**To:** design team
**Subject:** kick-off, curved-jaw locking pliers

Fitters and maintenance crews keep asking us for a hand tool that grips pipe, bar and rounded-off bolts, and stays clamped when they let go. We have none in the range. Please design a pair of curved-jaw locking pliers.

**What it must do**
- Lock at any opening from shut to 35 mm between the jaw tips. Each lock takes one squeeze of the handles, and the chosen setting must not drift.
- Hold a 20 mm round bar with at least 4 kN after a squeeze of 300 N, with no hand on the tool.
- Let go of that 4 kN clamp with a finger force of at most 100 N. The jaws then open by themselves.
- Bite round and hexagonal steel, including bolt heads of strength class 8.8, without blunting.
- Cut soft iron wire up to 1.5 mm.

**Limits**
- It must lie in a 300 mm drawer at any setting.
- Mass at most 500 g.
- It will be used indoors and out, in oil and rain. Its joints must not rust solid, and it must be comfortable under a hard squeeze.

**Business**
- 200,000 a year, at a factory cost of no more than 7 euros each.
- Our works is a forge and press shop for hand tools. It has no coining press, and it taps threads only in solid metal.

Please give a verdict on every line above with the design. If a target can't be reached, say by how much.

**Design reasoning**

## What the squeeze has to produce

The brief asks for 4 kN on a bar. Users will squeeze harder, so I size the load path for 6 kN. The bar sits in the middle of the jaws, 39.5 mm from the jaw pivot, so the jaw carries 6 kN × 39.5 mm = 237 N·m.

Multiplying 300 N up to 4 kN, holding it, and letting go under one finger are three separate problems. The first two decide the layout.

| Way to clamp | At the brief's limits | Result |
|---|---|---|
| Plain levers with a ratchet | 4,000 N × 39.5 mm / 300 N = 527 mm of handle | Too long for the drawer |
| Screw-driven jaw | 35 mm at 1.5 mm a turn = 23 turns for each piece | Not one squeeze |
| Toggle that passes its dead centre | Leverage climbs as the links straighten, and the load then holds it shut | Chosen |

## A four-bar toggle

The moving jaw turns on pivot A in the fixed handle. The moving handle drives it at B, 32 mm from A. The toggle link joins the handle at C, 31 mm from B, and runs 82.5 mm back to a thrust point D in the fixed handle.

When the handle closes, C passes 2° beyond straight, which puts it 0.8 mm past the line B–D. There a lobe on the link lands on the release lever. The load then pushes C harder against that stop.

Over the locking range the line B–D passes 28 to 32 mm from A, so the chain carries at most 237 N·m / 28.3 mm = 8.4 kN. Pivot A is worst with the jaws shut, at 11.2 kN. A 6 mm rivet in double shear then sees 11,200 / (2 × 28.3) = 198 MPa. Whether unhardened 23MnB4 bears that isn't shown: its shear yield, and the bending that the running play adds, must be worked out before release, and the rivet thickened if they fall short.

## Setting the opening to tenths

In the last 10° before straight, the chain grows by only about 0.34 mm. A row of notches 2 mm apart would therefore jump from loose to impossible, so D rests on the tip of a screw.

An M10 × 1.5 thread has a lead angle of 3°, too shallow for the load to turn it. The screw moves 25.6 mm between jaws shut and the widest lock, with 14 mm of thread engaged throughout.

The shop taps only solid metal, so the thread can't go into the rolled end of a sheet handle. A solid sleeve, 13 mm across and 14 mm long, is brazed into that end and then tapped. Its 1.5 mm wall is backed by 2 mm of wrapped sheet, except at a 6.6 mm slot underneath.

## Handles from sheet

A forged bar 10.7 mm wide and 24 mm deep has a section of about 257 mm². A 2 mm sheet channel of that depth has about 107 mm². The bar would add over 1 g per millimetre of length and need more machining. Mass and the 7 euro limit both point to pressed channels.

The fixed handle bends most just behind the jaw. At the widest lock, the link's tail pushes sideways with 2.4 kN, 86 mm behind that section, giving 206 N·m. Over a section modulus of about 430 mm³ this is 480 MPa; tension adds 75 MPa. Local peaks are estimated at 720 MPa, still to be tested. That calls for 16MnCr5, case hardened, with an expected core yield near 900 MPa.

## Jaws that bite and cut

Each jaw has a straight tip with 1.6 mm teeth, then a hollow arc with 2.6 mm teeth, so that round or hexagonal work touches at four places. The toothed rim is 12.5 mm wide; behind it the jaw is ground to fit between the cheeks.

The wire cutter sits in the throat: a 68° edge on the moving jaw against a flat on the fixed one. It touches while the tip teeth are 0.2 mm short of full mesh, and the play of pivot A lets the tips close under load.

## Letting go

To free the tool, the lever must push C back over the line against pin friction, which I take as another 1 mm. At 8.4 kN that is 8.4 kN × 1.8 mm = 15.1 N·m, or about 432 N at the lobe, 35 mm from C. The lever's arms are 14.5 and 68 mm, so the finger needs 432 × 14.5 / 68 = 92 N. For the brief's 4 kN clamp it is 61 N.

The lever leaves the toggle 4° before centre, beyond the 2.6° in which friction could hold it. An extension spring then opens the jaw. Its rate is 1.15 N/mm, and it is stretched by 7 to 23 mm, so it pulls with 8 to 26 N. It also keeps the link on the screw until the jaw meets its stop.

## Pieces and processes

| Piece | Material | Process | What it asks of the shape |
|---|---|---|---|
| Fixed handle | 16MnCr5, 2 mm | Blanked, pressed, pierced, rolled round the sleeve, brazed, case hardened | One thickness, gradual widening |
| Moving handle | 16MnCr5, 2 mm | Blanked, pressed, pierced, case hardened | Gentle curve, open mouth |
| Sleeve | C10C | Cold headed, brazed in, tapped | Plain cylinder |
| Jaws | 42CrMo4, 50 HRC | Drop forged, drilled, broached, hardened, ground | Parting in the middle plane, 7° draft |
| Toggle link | C45, 6 mm, 42 HRC | Blanked, drilled, hardened | Flat, rounded corners |
| Release lever | S355, 1.8 mm | Blanked, pressed, case hardened | Shallow form |
| Screw | 23MnB4 | Cold headed, thread rolled, hardened | Short knob |
| Jaw and pivot rivets | 23MnB4, left soft | Cold headed | One blank for all five |
| Spring | Spring steel, 0.9 mm | Coiled | Always stretched |
| Grips | TPE | Injection moulded | Cores that draw out |

The steel pieces in the table are nickel plated, apart from the spring, which is zinc plated. The lever's 3 mm rivet is bought. So is the 3 × 10 mm spring pin through the link's tail, which does the work of lugs that the shop can't coin.

## Order of assembly

1. Roll the fixed handle round the sleeve; braze, tap, harden and plate.
2. Squeeze the fixed jaw's two rivets until they fill their holes.
3. Set the moving jaw on rivet A and hook in the spring.
4. Push on the fixed grip.
5. Press the pin into the link and feed the tail through the grip's window.
6. Rivet the lever into the moving handle and push on its grip.
7. Set rivets B and C, leaving running play.
8. Run in the screw, oil the joints, and try the lock over the range.

## Check against the brief

| Target | Verdict |
|---|---|
| Locks from shut to 35 mm | Met: 47 mm at the tip ends, about 42 mm at the inner end of the tip teeth |
| One squeeze, no drift | One squeeze: met by the toggle. Drift: the 3° thread holds under load; shaking while unlocked is to be tested |
| 4 kN from 300 N | To be tested; estimate 6 kN |
| Release at most 100 N | To be tested; 61 N calculated |
| Opens by itself | To be tested; the spring pulls at least 8 N |
| Bites class 8.8 | Teeth of 50 HRC against 34 HRC at most; wear to be tested |
| Cuts 1.5 mm wire | To be tested |
| 300 mm drawer | Met: 264 mm at the widest lock |
| 500 g | Missed by about 80 g: the mass is about 580 g. Before release, either 80 g must come out of the jaws, link and moving handle, with their strength worked out again, or the buyer must accept 580 g. The model still has these parts at their full mass |
| Oil and rain | To be tested; nickel plate and oil, no seals |
| Comfort | To be tested |
| 200,000 a year | Processes chosen for it; capacity to be tested |
| 7 euros | Not shown: the pieces and assembly must be costed before release; served by sheet handles, a flat link and one rivet blank |

These weak spots stay open:
- The screw has no retainer and can be wound right out. It needs one, unless the buyer agrees to go without.
- The spring pin sits in a hardened hole; its hold is to be tested.
- The cheeks are not notched, so wire reaches the cutter through a gap of only about 6 mm. If users find that too narrow, the cheeks must be notched.
- After a full 6 kN clamp, release takes 92 N, with little to spare if the pins run dry. If dry pins push the 4 kN release over 100 N, the lever must be longer.
- Fully open, the middles of the grips stand about 125 mm apart, which is wide for a small hand. If small hands can't reach, the link's toe must stop the handle sooner.

design.py (build123d, millimetres) builds the pieces and their assembly, and ends with product, the parts list, where each made piece names the folder of its shop programs. Its other words: bodies: what moves as one, the first standing still; joins: how the copies of a body hold; joints: a tree, each at 0 in the pose drawn; after: joints that move first; holds_by: the pair that keeps a setting, or hand, or load; stops: copies that meet at the end of a range; loops: pins that close a linkage; springs: their two ends; order: each copy with the way it comes from, and how far; show: about six seconds of the product at work; stands: false if it is held, hung or bolted down; set: formed after fitting; yearly: how many are made in a year; spec: the ratings, loads, sizes and flows of such a product; turn: leaves its place by turning.

FILE: design.py
from functools import cache
from math import asin, atan2, cos, degrees, dist, hypot, radians, sin, sqrt, tan

from build123d import *


# Every flat piece is symmetric about z = 0. An outline is a list of corners (x, y) or (x, y, radius).
# Pivots: A jaw in frame, B jaw in handle, C link in handle, D the link's tail on the screw.
A = (0, -9.5)
AB, BC = 32, 31
CD = 82.5
B_ANGLE, C_ANGLE = -95.5, 33.5  # B on the jaw, C on the handle
BITE_ANGLE = 5.5  # the line on which the tips meet
OPENING = 50  # of the jaws, against the stop
WIDEST = 44.5  # the widest opening that still locks
HANDLE_ANGLE = -68
PAST_CENTRE = 2  # between handle and link when locked
SHEET, JAW_T, LINK_T = 2, 6.4, 6
CHANNEL = JAW_T + 0.3
TANG_T = CHANNEL - 0.1  # its rivets draw the cheeks tight on it, and the moving jaw keeps 0.2 of play
HANDLE_W, BACK_R = CHANNEL + 2 * SHEET, 5
RIVET_D, RIVET_HOLE = 6, 6.15
RIVET_HEAD = (9, 2.5)
PIN_D, PIN_HOLE, PIN_HEAD = 3, 3.2, (5.2, 1.8)

# Jaws: origin A, tips toward -x
JAW_REACH, THROAT_X, RIM_W, RIM_EDGE_R = 62, -28, 12.5, 0.6
FORGE_DRAFT, JAW_EDGE_R = 7, 2
FLANK_STOCK = 0.2
FINE_PITCH, FINE_TEETH = 1.6, 4
TOOTH_PITCH, TEETH = 2.6, 10
HOLLOW_X, HOLLOW_DEPTH = -39.5, 4.6
RIM = [(-62.5, -1.4, 1.5), (-62.5, 4, 3), (-52, 12.5, 18), (-36, 13, 14), (THROAT_X, 8.5, 6), (THROAT_X, 1.2, 1.5), (-40, 4.3, 30), (-55, -1.4, 6)]
# The wire cutter works in the 6 mm between the rims and the cheeks. Its blade lands on the anvil with the tips TIP_GAP short of
# full mesh; they close as the load takes up the play of pivot A.
ANVIL_Y, BLADE_END, BLADE_BEVEL, BLADE_ROOT = 1.3, -16, 34, -8
TIP_GAP, ANVIL_END, ANVIL_STOCK = 0.2, -8.5, 0.7
STOP_Y = 2  # the tang's underside, on which the moving jaw's heel lands
TANG = [(-25, 21.5, 1), (0, 19.5, 60), (24, 14.5, 6), (22.5, STOP_Y, 6), (8.5, STOP_Y, 2.6), (4.5, 7.7, 7), (-5.5, 7.7, 7)]
FIXED_JAW = [(-60.5, 0, 2.6), (-60.5, 7, 8), (-46.5, 22, 45), (-26.5, 26.5, 2.6), *TANG, (-9.5, ANVIL_Y - ANVIL_STOCK, 3),
             (-30, ANVIL_Y - ANVIL_STOCK, 5), (-40, 8, 5)]
TANG_RIVETS = [(-13.5, 12.3), (16.5, 9)]
MOVING_JAW = [(-7.5, -3.3, 3), (-28, -3.8, 6), (-40, -8, 5), (-60.5, 0, 2.6), (-60.5, -7.5, 8), (-45, -21.5, 45), (-22, -26, 45),
              (-10, -32.8, 3), (-6.5, -39.3, 5), (3.5, -37.3, 6.5), (2.8, -13.5, 2)]
HEEL, BOSS = [(14.5, 2.6), (7.5, 3)], [(6.6, 6.6, 6.5), (-7.5, 6.6, 6.5)]  # the heel as x and radius along the stop
EYE, EYE_D, EAR_R, EAR_T = (0.5, -18.5), 4, 4.4, 2.4
EYE_RECESS = [(-2.4, -15.6, 2.8), (-2.4, -21.4, 2.8), (7, -23.5), (7, -14)]  # a thin ear for a round spring loop

# Fixed handle: x from A, y from the screw's axis
CROWN, CROWN_R, CROWN_SWEEP = (-14, 14.4), 300, (4, -7)
# The link's tail slides on the guide's flat back, and the lips keep its pin in
GUIDE_X, GUIDE_END, GUIDE_W, GUIDE_H, GUIDE_R, LIP_X, LIP_GAP = 101, 135, 15, 14.5, 4.5, 78, LINK_T + 0.6
SLEEVE_X, SLEEVE_L, SLEEVE_D = 141, 14, 13
FRAME_END, WRAP_D = SLEEVE_X + SLEEVE_L, SLEEVE_D + 0.1 + 2 * SHEET
WAIST = [(45, -12.2, 160), (86, -10.2), (GUIDE_X, -8), (160, -8.8)]  # deep where the clamping load bends it most
CHEEK = [(-28, 18), (-25.2, -3, 60), (-15.5, -26.3, 16), *WAIST, (160, 18)]
OPEN = -40  # an underside so far down that the trimmed channel stays open
TAB, TAB_W, TAB_L, TAB_ANGLE = (61, 10.8), 2.4, 9.5, 38
# x, back, underside, width and corner radius of the channel as it widens, without a kink, and its lips close
FRAME_ROWS = [(37, 11.7, OPEN, 13.1, 6.2), (45, 11.4, OPEN, 14, 6.6), (53, 11.1, OPEN, 14.6, 6.9), (*TAB, -26, 14.9, 7),
              (LIP_X, 10, -17, GUIDE_W, 7), (88, 9.3, -9.9, GUIDE_W, 6.5),
              *((x, GUIDE_H / 2, -GUIDE_H / 2, GUIDE_W, GUIDE_R) for x in (GUIDE_X, GUIDE_END)),
              *((x, WRAP_D / 2, -WRAP_D / 2, WRAP_D, WRAP_D / 2 - 0.1) for x in (SLEEVE_X, FRAME_END))]

# Moving handle: origin B, x along the grip
BACK_Y, HANDLE_L, RIM_Y = 15.3, 151, 30.3
CATCH_X, CATCH_H = 84.5, 1.3  # a tooth on each rim, behind which the grip's bridge snaps
HANDLE_FORM = [(-25, -25, 6), (16, -25, 6), (11.5, -4, 1), (46, BACK_Y, 112), (175, BACK_Y, 6), (175, 55, 6), (-25, 55, 6)]
HANDLE_SIDE = [(-12, -1.2, 6.8), (-0.5, -10, 6.8), (8.5, -4, 1.5), (10.4, -0.6, 1), (13.3, -5.5), (60, 8), (HANDLE_L, 8),
               (HANDLE_L, 19.3, 2), (113, 22.5, 40), (88, RIM_Y + CATCH_H, 6), (CATCH_X, RIM_Y + CATCH_H, 0.5), (CATCH_X, RIM_Y, 0.5),
               (42, RIM_Y, 50), (16, 21.5, 80)]

# Release lever: origin on its rivet, x along the moving handle
LEVER_AT, LEVER_SHEET, LEVER_W = (75, 23.5), 1.8, CHANNEL - 0.4
LEVER_RISE, LEVER_PRESS = 9.5, 3  # degrees that the tail rises when locked, and goes down when pressed
LEVER_TAIL, PAD_W, PAD_R = 76, 12, 14
# x, underside and width of the form: a nose that lies on the handle's back under the link's lobe, a narrow channel, a dished finger pad
LEVER_ROWS = [(-22, -4.4, LEVER_W), (-10, -4.9, LEVER_W), (4, -4.9, LEVER_W), (43, 0.4, LEVER_W), (51, 1.8, 16), (59, 2.5, 2 * PAD_R), (80, 3.4, 2 * PAD_R)]
NOSE = [(-10, -0.55, 4), (-18, 0.8, 1.5)]  # level when locked
LEVER_SIDE = [(-18, -8), (82, -8), (82, 7.4), (29, 4.2, 60), (-4.5, 4.5, 6), *NOSE]

# Toggle link: origin C, x toward D
TAIL_R, TAIL_PIN_L = 5.2, 10
TOE = [(-1, 6.8, 6), (-11, 9.5, 2.5)]  # lands on the handle's back and ends the opening
LINK = [*TOE, (-6, -7.5, 6.9), (23, -8.3, 14), (35, -16.8, 5.5), (46, -7.3, 14), (CD + TAIL_R, -4.9, 5.15),
        (CD + TAIL_R, 4.8, 5.15), (44, 8.3, 12), (35, 0.6, 7), (22.5, 6.4, 20)]

# Adjusting screw: ISO metric thread M10 x 1.5
THREAD_D, PITCH, SCREW_L = 10, 1.5, 57.5
KNOB_D, KNOB_L, KNOB_R = 16.5, 7.5, 1

# Extension spring
WIRE, SPRING_D = 0.9, 6
COILS, SPRING_FREE, HOOK_ON_TAB = 44, 50, 6.2

# Grips: rows of x, underside, top, half width, lower radius, upper radius
GRIP_W, GRIP_DRAFT = 24, 3
GRIP_SQUEEZE = 0.5  # a side
FIXED_GRIP = [(22, -15.9, 16.9, 9.7, 2.2, 8.9), (45, -14.5, 14.4, 10.1, 2.2, 9.3), (68, -13.3, 13, 10.3, 3.2, 9.5), (90, -11.6, 12.4, 10.8, 5.2, 10.1),
              (112, -10.9, 12.2, 11.6, 7, 10.9), (133, -10.6, 12.2, GRIP_W / 2, 7.5, 11.3), (154.5, -10.6, 12.2, GRIP_W / 2, 7.5, 11.3)]
FIXED_END_R, MOVING_END_R = 1.3, 2.8
MOUTH = [(10, 25), (31, 25), (31, 18.3), (24, 16.6, 3), (24.5, 11.3, 2), (33, 5.5, 12), (42.7, -7.5, 3), (43, -25), (10, -25)]
BOLSTER_H = 0.8  # the raised guard along the front and underside
BOLSTER = [(20, 22), (33, 22), (40, 10.5, 20), (48, -1.2, 2), (86, 0.8, 100), (101.5, -1, 7), (101, -22), (20, -22)]
# x, y and half width of the crease below which the guard is bevelled
CREASE, CREASE_ANGLE = [(38, -8.8, 10.8), (62, -8.2, 11.2), (86, -6.8, 11.5), (102, -8.5, 10.9)], 26
SEAM, SEAM_W = [(40, -14.9), (63, -13.7), (63, -34), (40, -34)], 1.2  # along the underside, from the mouth to the window
WINDOW = [(61.5, 5.6, 1), (82, 5.6, 3), (87, LIP_GAP / 2, 3), (128, LIP_GAP / 2, 1)]  # x and half width; the tail pin goes in at the wide end
RELIEF = [(51, -15.2), (63, -12), (63, -34), (51, -34)]  # clears the link's shoulder when locked
RIB_PITCH, RIB_GAP, RIB_DEPTH = 3, 1.4, 0.7
RIB_ROWS = [(42.5, 4, 10.5), (98, 15, 7.5)]  # first gap, count, and the height where they end
MOVING_GRIP = [(62, 12.3, 33.2, 8.7, 7.9, 3), (74, 12.3, 33.2, 8.7, 7.9, 3), (86, 12.4, 33, 8.7, 7.9, 3), (97, 12.4, 30.6, 8.7, 7.8, 3),
               (109, 12.3, 26.3, 8.7, 7.6, 3), (121, 12.2, 24.2, 8.6, 7.2, 3), (132, 12.2, 23.4, 8.4, 6.8, 3), (143, 12.4, 22.6, 8.2, 6.1, 3),
               (153.5, 12.9, 21.4, 7.6, 4.7, 3)]
COLLAR_AT, COLLAR_L, COLLAR_H, COLLAR_TOP, COLLAR_LEAN = (63.8, 12), 2.8, 0.8, 32, 9
BRIDGE_X, LEVER_SLOT = 71, LEVER_W + 1.2  # the grip is closed on top from here to the handle's catch, and at its tip
# x and half width; the lever's pad comes out at the wide end
LEVER_WINDOW = [(CATCH_X - 0.2, HANDLE_W / 2 - GRIP_SQUEEZE), (124, HANDLE_W / 2 - GRIP_SQUEEZE), (130, LEVER_SLOT / 2), (140, LEVER_SLOT / 2, 2)]


def polar(length, angle, origin=(0, 0)):
    return origin[0] + length * cos(radians(angle)), origin[1] + length * sin(radians(angle))


def turned(point, angle, origin=(0, 0)):
    return polar(hypot(*point), degrees(atan2(point[1], point[0])) + angle, origin)


MID = GRIP_W / 2
JAW_ANGLE = BITE_ANGLE + OPENING
B = polar(AB, JAW_ANGLE + B_ANGLE, A)
C = polar(BC, HANDLE_ANGLE + C_ANGLE, B)
LINK_ANGLE = degrees(asin(-C[1] / CD))
D = polar(CD, LINK_ANGLE, C)
FRAME_RIVETS = [*(turned(place, BITE_ANGLE, A) for place in TANG_RIVETS), A]
LEVER_PIVOT = turned(LEVER_AT, HANDLE_ANGLE, B)
EYE_AT = turned(EYE, JAW_ANGLE, A)
SPRING_REAR = turned((HOOK_ON_TAB, WIRE + 0.1), -TAB_ANGLE, TAB)
SPRING_ANGLE = degrees(atan2(SPRING_REAR[1] - EYE_AT[1], SPRING_REAR[0] - EYE_AT[0]))
SPRING_FRONT = polar(0.7, SPRING_ANGLE, EYE_AT)
SPRING_L = dist(SPRING_FRONT, SPRING_REAR)

# Degrees of the handle to lock, and of the screw from the widest setting to the tips shut
LOCK = LINK_ANGLE - HANDLE_ANGLE - C_ANGLE + PAST_CENTRE
LOCKED_BD = sqrt(BC**2 + CD**2 + 2 * BC * CD * cos(radians(PAST_CENTRE)))
TRAVEL = [(D[0] - x - sqrt(LOCKED_BD**2 - y**2)) * 360 / PITCH for x, y in (polar(AB, BITE_ANGLE + B_ANGLE + gap, A) for gap in (WIDEST, 0))]

UPRIGHT = (Align.CENTER, Align.CENTER, Align.MIN)


def outline(corners):
    """A face inside straight sides, each corner rounded by its radius."""
    with BuildSketch(mode=Mode.PRIVATE) as sketch:
        with BuildLine():
            Polyline([corner[:2] for corner in corners], close=True)
        make_face()
        for x, y, radius in (corner for corner in corners if len(corner) > 2):
            fillet(sketch.vertices().sort_by_distance((x, y, 0))[0], radius)
    face = sketch.face()
    return face if face.normal_at().Z > 0 else -face


def prism(corners, width=40):
    return Solid.extrude(Pos(Z=-width / 2) * outline(corners), (0, 0, width))


def band(x0, x1, y0, y1, width=40):
    return prism([(x0, y0), (x1, y0), (x1, y1), (x0, y1)], width)


def plan_prism(half, y0, y1):
    """A cut-out seen from above, from x and half widths."""
    return Solid.extrude(Plane.XZ.offset(-y0) * outline([*half, *((x, -z, *r) for x, z, *r in half[::-1])]), (0, y1 - y0, 0))


def forged(corners, width, radius):
    """A slab with draft from the parting to both sides."""
    with BuildPart(mode=Mode.PRIVATE) as slab:
        extrude(outline(corners), width / 2)
        draft(slab.faces().sort_by(Axis.Z)[1:-1], Plane.XY, FORGE_DRAFT)
        fillet(slab.edges().group_by(Axis.Z)[-1], radius)
        mirror(about=Plane.XY)
    return slab.part


def broach_outline(side):
    """What the broach takes off the fixed (1) or moving (-1) jaw: 90 degree teeth, fine and meshing at the tip, then on a hollow arc."""
    tip, low = -JAW_REACH + (side > 0) * FINE_PITCH / 2, TIP_GAP / 2 - FINE_PITCH / 4
    crests = [(tip - TOOTH_PITCH, low), *((tip + i * FINE_PITCH, low) for i in range(FINE_TEETH + 1))]
    start, rise = crests[-1][0], HOLLOW_DEPTH - low
    radius = ((start - HOLLOW_X) ** 2 + rise**2) / (2 * rise)
    for i in range(1, TEETH + 1):
        x = start + i * TOOTH_PITCH
        crests.append((x, HOLLOW_DEPTH - radius + sqrt(radius**2 - (x - HOLLOW_X) ** 2)))
    points = [(crests[0][0], -15)]
    for (x0, y0), (x1, y1) in zip(crests, crests[1:]):
        points += [(x0, y0), ((x0 + x1 + y1 - y0) / 2, (y0 + y1 + x1 - x0) / 2)]
    x, y = crests[-1]
    throat = [(x + y - ANVIL_Y, ANVIL_Y), (ANVIL_END, ANVIL_Y), (ANVIL_END, -15)] if side > 0 else [(x, y), (THROAT_X, y), (THROAT_X, -15)]
    return [(x, side * y) for x, y in points + throat]


def fixed_forging():
    with BuildPart(mode=Mode.PRIVATE) as jaw:
        add(forged(FIXED_JAW, TANG_T + 2 * FLANK_STOCK, JAW_EDGE_R))
        add(forged(RIM, RIM_W, RIM_EDGE_R))
    return jaw.part


def moving_forging(stock=0):
    """The moving jaw without teeth and holes; stock is left on the cutter's bevels for grinding."""
    heel = [(*turned((x, STOP_Y), -OPENING), radius) for x, radius in HEEL]
    edge, slope = ANVIL_Y + stock / sin(radians(BLADE_BEVEL)), tan(radians(FORGE_DRAFT))
    with BuildPart(mode=Mode.PRIVATE) as jaw:
        add(forged(MOVING_JAW + heel + BOSS, JAW_T + 2 * FLANK_STOCK, JAW_EDGE_R))
        add(forged([(x, -y, radius) for x, y, radius in RIM], RIM_W, RIM_EDGE_R))
        with BuildPart():  # the cutter's blade and the spring's ear
            for z in (0, JAW_T / 2 + FLANK_STOCK):
                x0, x1, y = THROAT_X - 1 + z * slope, BLADE_END - z * slope, edge - z / tan(radians(BLADE_BEVEL))
                with BuildSketch(Plane.XY.offset(z)):
                    Polygon((x0, BLADE_ROOT), (x1 + 8, BLADE_ROOT), (x1 + z, y), (x0, y), align=None)
            loft()
            with BuildSketch(), Locations(EYE):
                Circle(EAR_R)
            extrude(amount=EAR_T / 2, taper=FORGE_DRAFT)
            mirror(about=Plane.XY)
        with BuildPart(mode=Mode.SUBTRACT):
            extrude(Pos(Z=EAR_T / 2) * outline(EYE_RECESS), JAW_T / 2, taper=-10)
            mirror(about=Plane.XY)
    return jaw.part


def flanks(width):
    """What is ground off a jaw where it lies between the cheeks."""
    return band(THROAT_X, 30, -45, 30) - band(THROAT_X, 30, -45, 30, width)


def make_fixed_jaw():
    with BuildPart() as jaw:
        add(fixed_forging())
        add(prism(broach_outline(1)), mode=Mode.SUBTRACT)
        add(flanks(TANG_T), mode=Mode.SUBTRACT)
        with Locations(TANG_RIVETS):
            Hole(RIVET_HOLE / 2)
    return jaw.part


def make_moving_jaw():
    with BuildPart() as jaw:
        add(moving_forging())
        add(prism(broach_outline(-1)), mode=Mode.SUBTRACT)
        add(flanks(JAW_T), mode=Mode.SUBTRACT)
        with Locations((0, 0), polar(AB, B_ANGLE)):
            Hole(RIVET_HOLE / 2)
        with Locations(EYE):
            Hole(EYE_D / 2)
    return jaw.part


def channel_section(x, top, under, width, radius, inset=0):
    with BuildSketch(mode=Mode.PRIVATE) as sketch:
        RectangleRounded(top - under - 2 * inset, width - 2 * inset, radius - inset)
    return Plane.YZ.offset(x) * Pos((top + under) / 2, 0) * sketch.face()


def ruled(sections):
    return Solid.make_loft([face.outer_wire() for face in sections], ruled=True)


def frame_form(rows, inset=0):
    """The fixed handle's outside, or with an inset its inside: a crowned front, then the rows."""
    centre = Axis((CROWN[0], CROWN[1] - CROWN_R, 0), (0, 0, 1))
    last = channel_section(*CROWN, OPEN, HANDLE_W, BACK_R, inset).rotate(centre, CROWN_SWEEP[1])
    front = Solid.revolve(last, CROWN_SWEEP[0] - CROWN_SWEEP[1], centre)
    return front + ruled([last, *(channel_section(*row, inset) for row in rows)])


def frame_channel(rows):
    with BuildPart(mode=Mode.PRIVATE) as channel:
        add(frame_form(rows))
        add(frame_form(rows, SHEET), mode=Mode.SUBTRACT)
        add(prism(CHEEK), mode=Mode.INTERSECT)
        with Locations(FRAME_RIVETS):
            Hole(RIVET_HOLE / 2)
        with Locations(TAB):  # the spring's tab, lanced from the back
            Box(TAB_L, 2 * SHEET, TAB_W, align=(Align.MIN, Align.MAX, Align.CENTER), mode=Mode.SUBTRACT)
            Box(TAB_L, SHEET, TAB_W, align=(Align.MIN, Align.MAX, Align.CENTER), rotation=(0, 0, -TAB_ANGLE))
    return channel.part


def make_fixed_handle():
    with BuildPart() as handle:
        add(frame_channel(FRAME_ROWS))
        add(band(LIP_X, FRAME_END, OPEN, 0, LIP_GAP), mode=Mode.SUBTRACT)
    return handle.part


def make_sleeve():
    with BuildPart() as sleeve:
        Cylinder(SLEEVE_D / 2, SLEEVE_L, align=UPRIGHT)
        Hole(THREAD_D / 2)  # M10 x 1.5
    return sleeve.part


def pillow(corners, width, radius, inset=0):
    """The outside of a pressed channel before it is trimmed, or with an inset its inside."""
    with BuildPart(mode=Mode.PRIVATE) as body:
        with BuildSketch():
            add(outline(corners))
            if inset:
                offset(amount=-inset)
        extrude(amount=width / 2 - inset, both=True)
        fillet(body.edges().filter_by(Plane.XY), radius - inset)
    return body.part


def make_moving_handle():
    with BuildPart() as handle:
        add(pillow(HANDLE_FORM, HANDLE_W, BACK_R))
        add(pillow(HANDLE_FORM, HANDLE_W, BACK_R, SHEET), mode=Mode.SUBTRACT)
        add(prism(HANDLE_SIDE), mode=Mode.INTERSECT)
        with Locations((0, 0), polar(BC, C_ANGLE)):
            Hole(RIVET_HOLE / 2)
        with Locations(LEVER_AT):
            Hole(PIN_HOLE / 2)
    return handle.part


def lever_form(inset=0):
    return ruled(channel_section(x, 40, under, width, width / 2 - 0.15, inset) for x, under, width in LEVER_ROWS)


def make_release_lever():
    with BuildPart() as lever:
        add(lever_form())
        add(lever_form(LEVER_SHEET), mode=Mode.SUBTRACT)
        add(prism(LEVER_SIDE), mode=Mode.INTERSECT)
        add(plan_prism([(-30, PAD_W / 2), (LEVER_TAIL, PAD_W / 2, 5.5)], -10, 10), mode=Mode.INTERSECT)
        Hole(PIN_HOLE / 2)
    return lever.part


def make_toggle_link():
    with BuildPart() as link:
        extrude(outline(LINK), LINK_T / 2, both=True)
        Hole(RIVET_HOLE / 2)
        with Locations((CD, 0)):
            Hole(PIN_D / 2)
    return link.part


def make_adjusting_screw():
    with BuildPart() as screw:
        Cylinder(THREAD_D / 2, SCREW_L, align=UPRIGHT)
        chamfer(screw.edges().sort_by(Axis.Z)[0], 1)
        with Locations((0, 0, SCREW_L)):  # the knob; its rim is diamond knurled
            Cylinder(KNOB_D / 2, KNOB_L, align=UPRIGHT)
        fillet(screw.edges().filter_by(GeomType.CIRCLE).group_by(SortBy.RADIUS)[-1], KNOB_R)
    return screw.part


def make_spring():
    loop = SPRING_D - 1.5 * WIRE
    with BuildPart() as spring:
        with BuildSketch(Plane.XY.offset(loop)):
            Circle(SPRING_D / 2)
            Circle(SPRING_D / 2 - WIRE, mode=Mode.SUBTRACT)
        extrude(amount=SPRING_L - 2 * loop)
        with Locations((0, 0, SPRING_D / 2), (0, 0, SPRING_L - SPRING_D / 2)):
            Torus((SPRING_D - WIRE) / 2, WIRE / 2, rotation=(90, 0, 0))
    return spring.part


def grip_section(x, under, top, half, under_r, top_r, proud=0):
    lean = (half + proud) * sin(radians(GRIP_DRAFT))
    side = [(top + proud - lean, half + proud, top_r + proud), (under - proud + lean, half + proud, under_r + proud)]
    face = outline([(top + proud, 0), *side, (under - proud, 0), *((y, -z, r) for y, z, r in side[::-1])])
    return (Plane.YZ.offset(x) * face).outer_wire()


def grip_body(rows, proud=0):
    return Solid.make_loft([grip_section(*row, proud) for row in rows])


def grip_end(row, radius):
    """Rounds a grip off beyond its last row."""
    arc = [polar(radius, angle, (-radius, row[0])) for angle in range(0, 81, 20)]
    return Solid.make_loft([grip_section(x, *row[1:], proud) for proud, x in arc])

@cache
def fixed_grip_parts():
    """The fixed grip's skin, and what is open in it: toward the jaws, toward the screw and toward the link."""
    with BuildPart(mode=Mode.PRIVATE) as skin:
        add(grip_body(FIXED_GRIP))
        add(grip_end(FIXED_GRIP[-1], FIXED_END_R))
        add(grip_body(FIXED_GRIP, BOLSTER_H) & prism(BOLSTER))
        with BuildPart(mode=Mode.SUBTRACT):
            add(ruled(Plane.YZ.offset(x) * Location((y, z), CREASE_ANGLE) * outline([(-14, 0), (5, 0), (5, 6), (-14, 6)]) for x, y, z in CREASE))
            mirror(about=Plane.XY)
        with BuildPart(mode=Mode.SUBTRACT):
            for x, count, y in RIB_ROWS:
                with Locations([(x + i * RIB_PITCH, y) for i in range(count)]):
                    Box(RIB_GAP, GRIP_W, GRIP_W, align=(Align.MIN, Align.MIN, Align.CENTER))
            add(grip_body(FIXED_GRIP, -RIB_DEPTH), mode=Mode.SUBTRACT)
    # The mouth is as wide inside as the guide, so that its core draws
    rows = [(*row[:3], GUIDE_W, 7) for row in [(20, 12.3, OPEN), *FRAME_ROWS[:4]]] + FRAME_ROWS[4:-2]
    with BuildPart(mode=Mode.PRIVATE) as room:
        add(ruled(channel_section(*row, GRIP_SQUEEZE) for row in rows))
        add(prism([(12, 30), (12, -20), *WAIST, (160, 30)]), mode=Mode.INTERSECT)
        add(prism(MOUTH))
    bore = ruled(channel_section(*row, GRIP_SQUEEZE) for row in [*FRAME_ROWS[-3:-1], (FRAME_END + 30, *FRAME_ROWS[-1][1:])])  # it snaps over the wrapped end
    return skin.part, room.part, bore, plan_prism(WINDOW, -34, -4) + prism(RELIEF, LIP_GAP) + prism(SEAM, SEAM_W)


@cache
def moving_grip_parts():
    """The moving grip's skin, and what is open in it: toward the jaws and toward the lever."""
    front, head = Location(COLLAR_AT, -COLLAR_LEAN), PIN_HEAD[0] / 2
    with BuildPart(mode=Mode.PRIVATE) as skin:
        add(grip_body(MOVING_GRIP))
        add(grip_end(MOVING_GRIP[-1], MOVING_END_R))
        add(grip_body(MOVING_GRIP, COLLAR_H) & front * band(-2, COLLAR_L, -5, 25))
    with BuildPart(mode=Mode.PRIVATE) as room:
        add(pillow(HANDLE_FORM, HANDLE_W, BACK_R, GRIP_SQUEEZE) & prism(HANDLE_SIDE) & band(40, 160, 0, RIM_Y))
        add(front * band(-30, 0, -20, 40))
        add(band(60, BRIDGE_X, COLLAR_TOP, 40))
        add(band(60, BRIDGE_X, RIM_Y - 2, 40, LEVER_SLOT))
        add(band(60, LEVER_AT[0] + head, LEVER_AT[1] - head, LEVER_AT[1] + head, HANDLE_W + 2 * PIN_HEAD[1]))  # grooves for the rivet's heads
    return skin.part, room.part, plan_prism(LEVER_WINDOW, BACK_Y + 2.7, 50)


def hollowed(skin, *openings):
    with BuildPart() as grip:
        add(skin)
        for opening in openings:
            add(opening, mode=Mode.SUBTRACT)
    return grip.part


def make_fixed_grip():
    return hollowed(*fixed_grip_parts())


def make_moving_grip():
    return hollowed(*moving_grip_parts())


def round_head_rivet(diameter, head_d, head_h):
    """A solid rivet as set through a handle."""
    head_r = head_d / 2
    with BuildPart() as rivet:
        with BuildSketch(Plane.XZ):
            with BuildLine():
                Polyline((0, head_h), (0, -HANDLE_W / 2), (diameter / 2, -HANDLE_W / 2), (diameter / 2, 0), (head_r, 0))
                TangentArc((0, head_h), (head_r, 0), tangent=(1, 0))
            make_face()
        revolve()
        mirror(about=Plane.XY.offset(-HANDLE_W / 2))
    return rivet.part


def make_rivet():
    return round_head_rivet(RIVET_D, *RIVET_HEAD)


def make_jaw_rivet():
    """The same rivet, squeezed until its shank fills the holes."""
    return round_head_rivet(RIVET_HOLE, *RIVET_HEAD)


def make_lever_rivet():
    return round_head_rivet(PIN_D, *PIN_HEAD)


def make_tail_pin():
    with BuildPart() as pin:  # a slotted spring pin; it is sold 0.4 over its hole and drawn nearly closed
        Cylinder(PIN_D / 2 + 0.04, TAIL_PIN_L)
        Hole(0.3 * PIN_D)
        Box(PIN_D, 0.1 * PIN_D, TAIL_PIN_L, align=(Align.MIN, Align.CENTER, Align.CENTER), mode=Mode.SUBTRACT)
    return pin.part


def at(point, angle=0, z=0):
    return Location((*point, MID + z), (0, 0, angle))


if __name__ == "__main__":
    pivot_rivet, jaw_rivet = make_rivet(), make_jaw_rivet()
    assembly = Compound(children=[
        at((0, 0)) * make_fixed_handle(),  # Fixed handle-1
        at((SLEEVE_X, 0)) * Rot(Y=90) * make_sleeve(),  # Sleeve-1
        at(A, BITE_ANGLE) * make_fixed_jaw(),  # Fixed jaw-1
        at(A, JAW_ANGLE) * make_moving_jaw(),  # Moving jaw-1
        at(B, HANDLE_ANGLE) * make_moving_handle(),  # Moving handle-1
        at(C, LINK_ANGLE) * make_toggle_link(),  # Toggle link-1
        at(LEVER_PIVOT, HANDLE_ANGLE) * make_release_lever(),  # Release lever-1
        at((D[0] + TAIL_R, 0)) * Rot(Y=90) * make_adjusting_screw(),  # Adjusting screw-1
        at(SPRING_FRONT, SPRING_ANGLE) * Rot(Y=90) * make_spring(),  # Spring-1
        at((0, 0)) * make_fixed_grip(),  # Fixed grip-1
        at(B, HANDLE_ANGLE) * make_moving_grip(),  # Moving grip-1
        *[at(place, z=HANDLE_W / 2) * jaw_rivet for place in FRAME_RIVETS[:2]],  # Jaw rivet
        *[at(place, z=HANDLE_W / 2) * pivot_rivet for place in (A, B, C)],  # Rivet
        at(LEVER_PIVOT, z=HANDLE_W / 2) * make_lever_rivet(),  # Lever rivet-1
        at(D) * make_tail_pin(),  # Tail pin-1
    ])

X, Z = [1, 0, 0], [0, 0, 1]
UNLOCKED = LOCK - 6.1  # where the pressed lever leaves the handle, clear of the 2.6 degrees before centre in which friction holds the toggle
CLAMP = 6000  # newtons between the jaws that a hand of 300 N can lock
CASE_STEEL, JAW_STEEL, ORANGE = "case-hardening steel 16MnCr5", "alloy steel 42CrMo4", "#ff7420 plastic"
LEVER_STEEL = "structural steel S355"  # it takes the lever's tight bend
RIVET_STEEL = "bolt steel 23MnB4"  # as drawn, not hardened
product = {
    "name": "Curved-jaw locking pliers, 250 mm",
    "yearly": 200000,
    "pieces": {
        "Fixed handle": {"folder": "fixed_handle", "material": CASE_STEEL, "finish": "nickel", "set": True},
        "Sleeve": {"folder": "sleeve", "material": "cold-heading steel C10C", "finish": "nickel",
                   "threads": [{"male": False, "d": THREAD_D, "pitch": PITCH, "from": [0, 0, 0], "to": [0, 0, SLEEVE_L]}]},
        "Fixed jaw": {"folder": "fixed_jaw", "material": JAW_STEEL, "finish": "nickel"},
        "Moving jaw": {"folder": "moving_jaw", "material": JAW_STEEL, "finish": "nickel"},
        "Moving handle": {"folder": "moving_handle", "material": CASE_STEEL, "finish": "nickel"},
        "Toggle link": {"folder": "toggle_link", "material": "steel C45", "finish": "nickel"},
        "Release lever": {"folder": "release_lever", "material": LEVER_STEEL, "finish": "nickel"},
        "Adjusting screw": {"folder": "adjusting_screw", "material": "bolt steel 23MnB4", "finish": "nickel",
                            "threads": [{"male": True, "d": THREAD_D, "pitch": PITCH, "from": [0, 0, 0], "to": [0, 0, SCREW_L - PITCH]}]},
        "Spring": {"folder": "spring", "material": "spring steel", "finish": "zinc steel"},
        "Fixed grip": {"folder": "fixed_grip", "material": "TPE", "finish": ORANGE},
        "Moving grip": {"folder": "moving_grip", "material": "TPE", "finish": ORANGE},
        "Rivet": {"folder": "rivet", "material": RIVET_STEEL, "finish": "nickel", "set": True},
        "Jaw rivet": {"folder": "jaw_rivet", "material": RIVET_STEEL, "finish": "nickel", "set": True},
        "Lever rivet": {"bought": f"RIVET {PIN_D}x{HANDLE_W:g}"},
        "Tail pin": {"bought": f"slotted spring pin ISO 8752 {PIN_D} x {TAIL_PIN_L}", "material": "spring steel", "finish": "blackened steel", "grams": 0.3},
    },
    "bodies": {
        "frame": ["Fixed handle-1"],
        "jaw": ["Moving jaw-1"],
        "handle": ["Moving handle-1", "Moving grip-1", "Rivet-2", "Rivet-3", "Lever rivet-1"],
        "link": ["Toggle link-1", "Tail pin-1"],
        "lever": ["Release lever-1"],
        "screw": ["Adjusting screw-1"],
    },
    "joins": [["Sleeve-1", "Fixed handle-1", "braze"],  # with copper, in the furnace, before tapping, hardening and plating
              ["Fixed grip-1", "Fixed handle-1", "snap"], ["Moving grip-1", "Moving handle-1", "snap"],  # both are also stretched on
              ["Tail pin-1", "Toggle link-1", "press"],
              *([f"Jaw rivet-{i}", held, "stake"] for i in (1, 2) for held in ("Fixed handle-1", "Fixed jaw-1")),
              ["Rivet-1", "Fixed handle-1", "stake"], *([f"Rivet-{i}", "Moving handle-1", "stake"] for i in (2, 3))],
    "joints": [
        # The screw turns at any opening; its range is that in which the jaws lock. It goes about 1 mm further in to preload
        # the shut tips, and having no retainer it can be wound right out
        {"name": "adjust", "type": "screw", "on": "frame", "moves": "screw", "at": [FRAME_END, 0, MID], "axis": [-1, 0, 0], "pitch": PITCH,
         "range": TRAVEL, "after": {"release": -LEVER_RISE, "squeeze": LOCK}},
        {"name": "tail", "type": "turn-slide", "on": "frame", "moves": "link", "at": [*D, MID], "axis": [-1, 0, 0], "about": Z},
        # The lever need not be lifted first: the link's lobe does that as the tool locks
        {"name": "squeeze", "type": "hinge", "on": "link", "moves": "handle", "at": [*C, MID], "axis": Z, "range": [0, LOCK],
         "after": {"release": -LEVER_RISE}},
        {"name": "jaw", "type": "hinge", "on": "frame", "moves": "jaw", "at": [*A, MID], "axis": [0, 0, -1]},
        {"name": "release", "type": "hinge", "on": "handle", "moves": "lever", "at": [*LEVER_PIVOT, MID], "axis": [0, 0, -1],
         "range": [-LEVER_RISE, LEVER_PRESS], "holds_by": "hand"},
    ],
    "loops": [{"between": ["jaw", "handle"], "at": [*B, MID], "axis": Z},
              {"between": ["link", "screw"], "type": "ball", "at": [*D, MID], "axis": X}],
    "stops": [{"joint": "squeeze", "at": 0, "between": ["Toggle link-1", "Moving handle-1"]},
              {"joint": "squeeze", "at": 0, "between": ["Moving jaw-1", "Fixed jaw-1"]},
              {"joint": "squeeze", "at": LOCK, "between": ["Toggle link-1", "Release lever-1"]},
              {"joint": "release", "at": -LEVER_RISE, "between": ["Release lever-1", "Moving handle-1"]},
              {"joint": "release", "at": LEVER_PRESS, "between": ["Release lever-1", "Moving grip-1"]},
              {"joint": "adjust", "at": TRAVEL[1], "between": ["Moving jaw-1", "Fixed jaw-1"]}],
    "springs": [{"copy": "Spring-1", "from": ["jaw", [*SPRING_FRONT, MID]], "to": ["frame", [*SPRING_REAR, MID]]}],
    "order": [
        {"put": ["Sleeve-1"]},
        {"put": ["Fixed handle-1"], "from": [0, 1, 0], "travel": 20},
        {"put": ["Fixed jaw-1"], "from": [-1, 0, 0], "travel": 60},
        {"put": ["Jaw rivet-1", "Jaw rivet-2"], "from": Z, "travel": 20},
        {"put": ["Moving jaw-1"], "from": [0, -1, 0], "travel": 40},
        {"put": ["Rivet-1"], "from": Z, "travel": 20},
        {"put": ["Spring-1"], "from": [0.3, -1, 0], "travel": 40},
        {"put": ["Fixed grip-1"], "from": X, "travel": 135},
        {"group": "link", "steps": [{"put": ["Toggle link-1"]}, {"put": ["Tail pin-1"], "from": Z, "travel": 12}]},
        {"put": ["@link"], "turn": {"at": [*D, MID], "axis": Z, "angle": 30}, "path": [[-41, 0, 0], [0, -30, 0]]},
        {"group": "handle", "steps": [
            {"put": ["Moving handle-1"]},
            {"put": ["Release lever-1"], "from": [*polar(1, HANDLE_ANGLE + 90), 0], "travel": 20},
            {"put": ["Lever rivet-1"], "from": Z, "travel": 20},
            {"put": ["Moving grip-1"], "from": [*polar(1, HANDLE_ANGLE), 0], "travel": 100}]},
        {"put": ["@handle"], "from": [0, -1, 0], "travel": 40},
        {"put": ["Rivet-2", "Rivet-3"], "from": Z, "travel": 20},
        {"put": ["Adjusting screw-1"], "from": X, "travel": 40},
    ],
    "show": [{"move": {"adjust": turns, "squeeze": squeeze, "release": release}, "seconds": seconds} for turns, squeeze, release, seconds in (
        (0, LOCK, -LEVER_RISE, 1.2), (0, UNLOCKED, LEVER_PRESS, 0.5), (0, 0, 0, 0.6), (TRAVEL[1], 0, 0, 1.5),
        (TRAVEL[1], LOCK, -LEVER_RISE, 1.2), (TRAVEL[1], UNLOCKED, LEVER_PRESS, 0.5), (0, 0, 0, 1.2))],
    "spec": {"size": [250, None, None], "grams": 500,
             "work": [{"drive": "adjust", "by": "finger", "out": "jaw", "travel": 35}],
             "loads": [{"on": "Fixed jaw-1", "newtons": CLAMP, "way": [*polar(1, BITE_ANGLE + 90), 0],
                        "at": [*turned((HOLLOW_X, HOLLOW_DEPTH), BITE_ANGLE, A), MID]},
                       {"on": "Moving jaw-1", "newtons": CLAMP, "way": [*polar(1, JAW_ANGLE - 90), 0],
                        "at": [*turned((HOLLOW_X, -HOLLOW_DEPTH), JAW_ANGLE, A), MID]},
                       {"joint": "squeeze", "newtons": 300}, {"joint": "release", "newtons": 100}]},
    "stands": False,
}
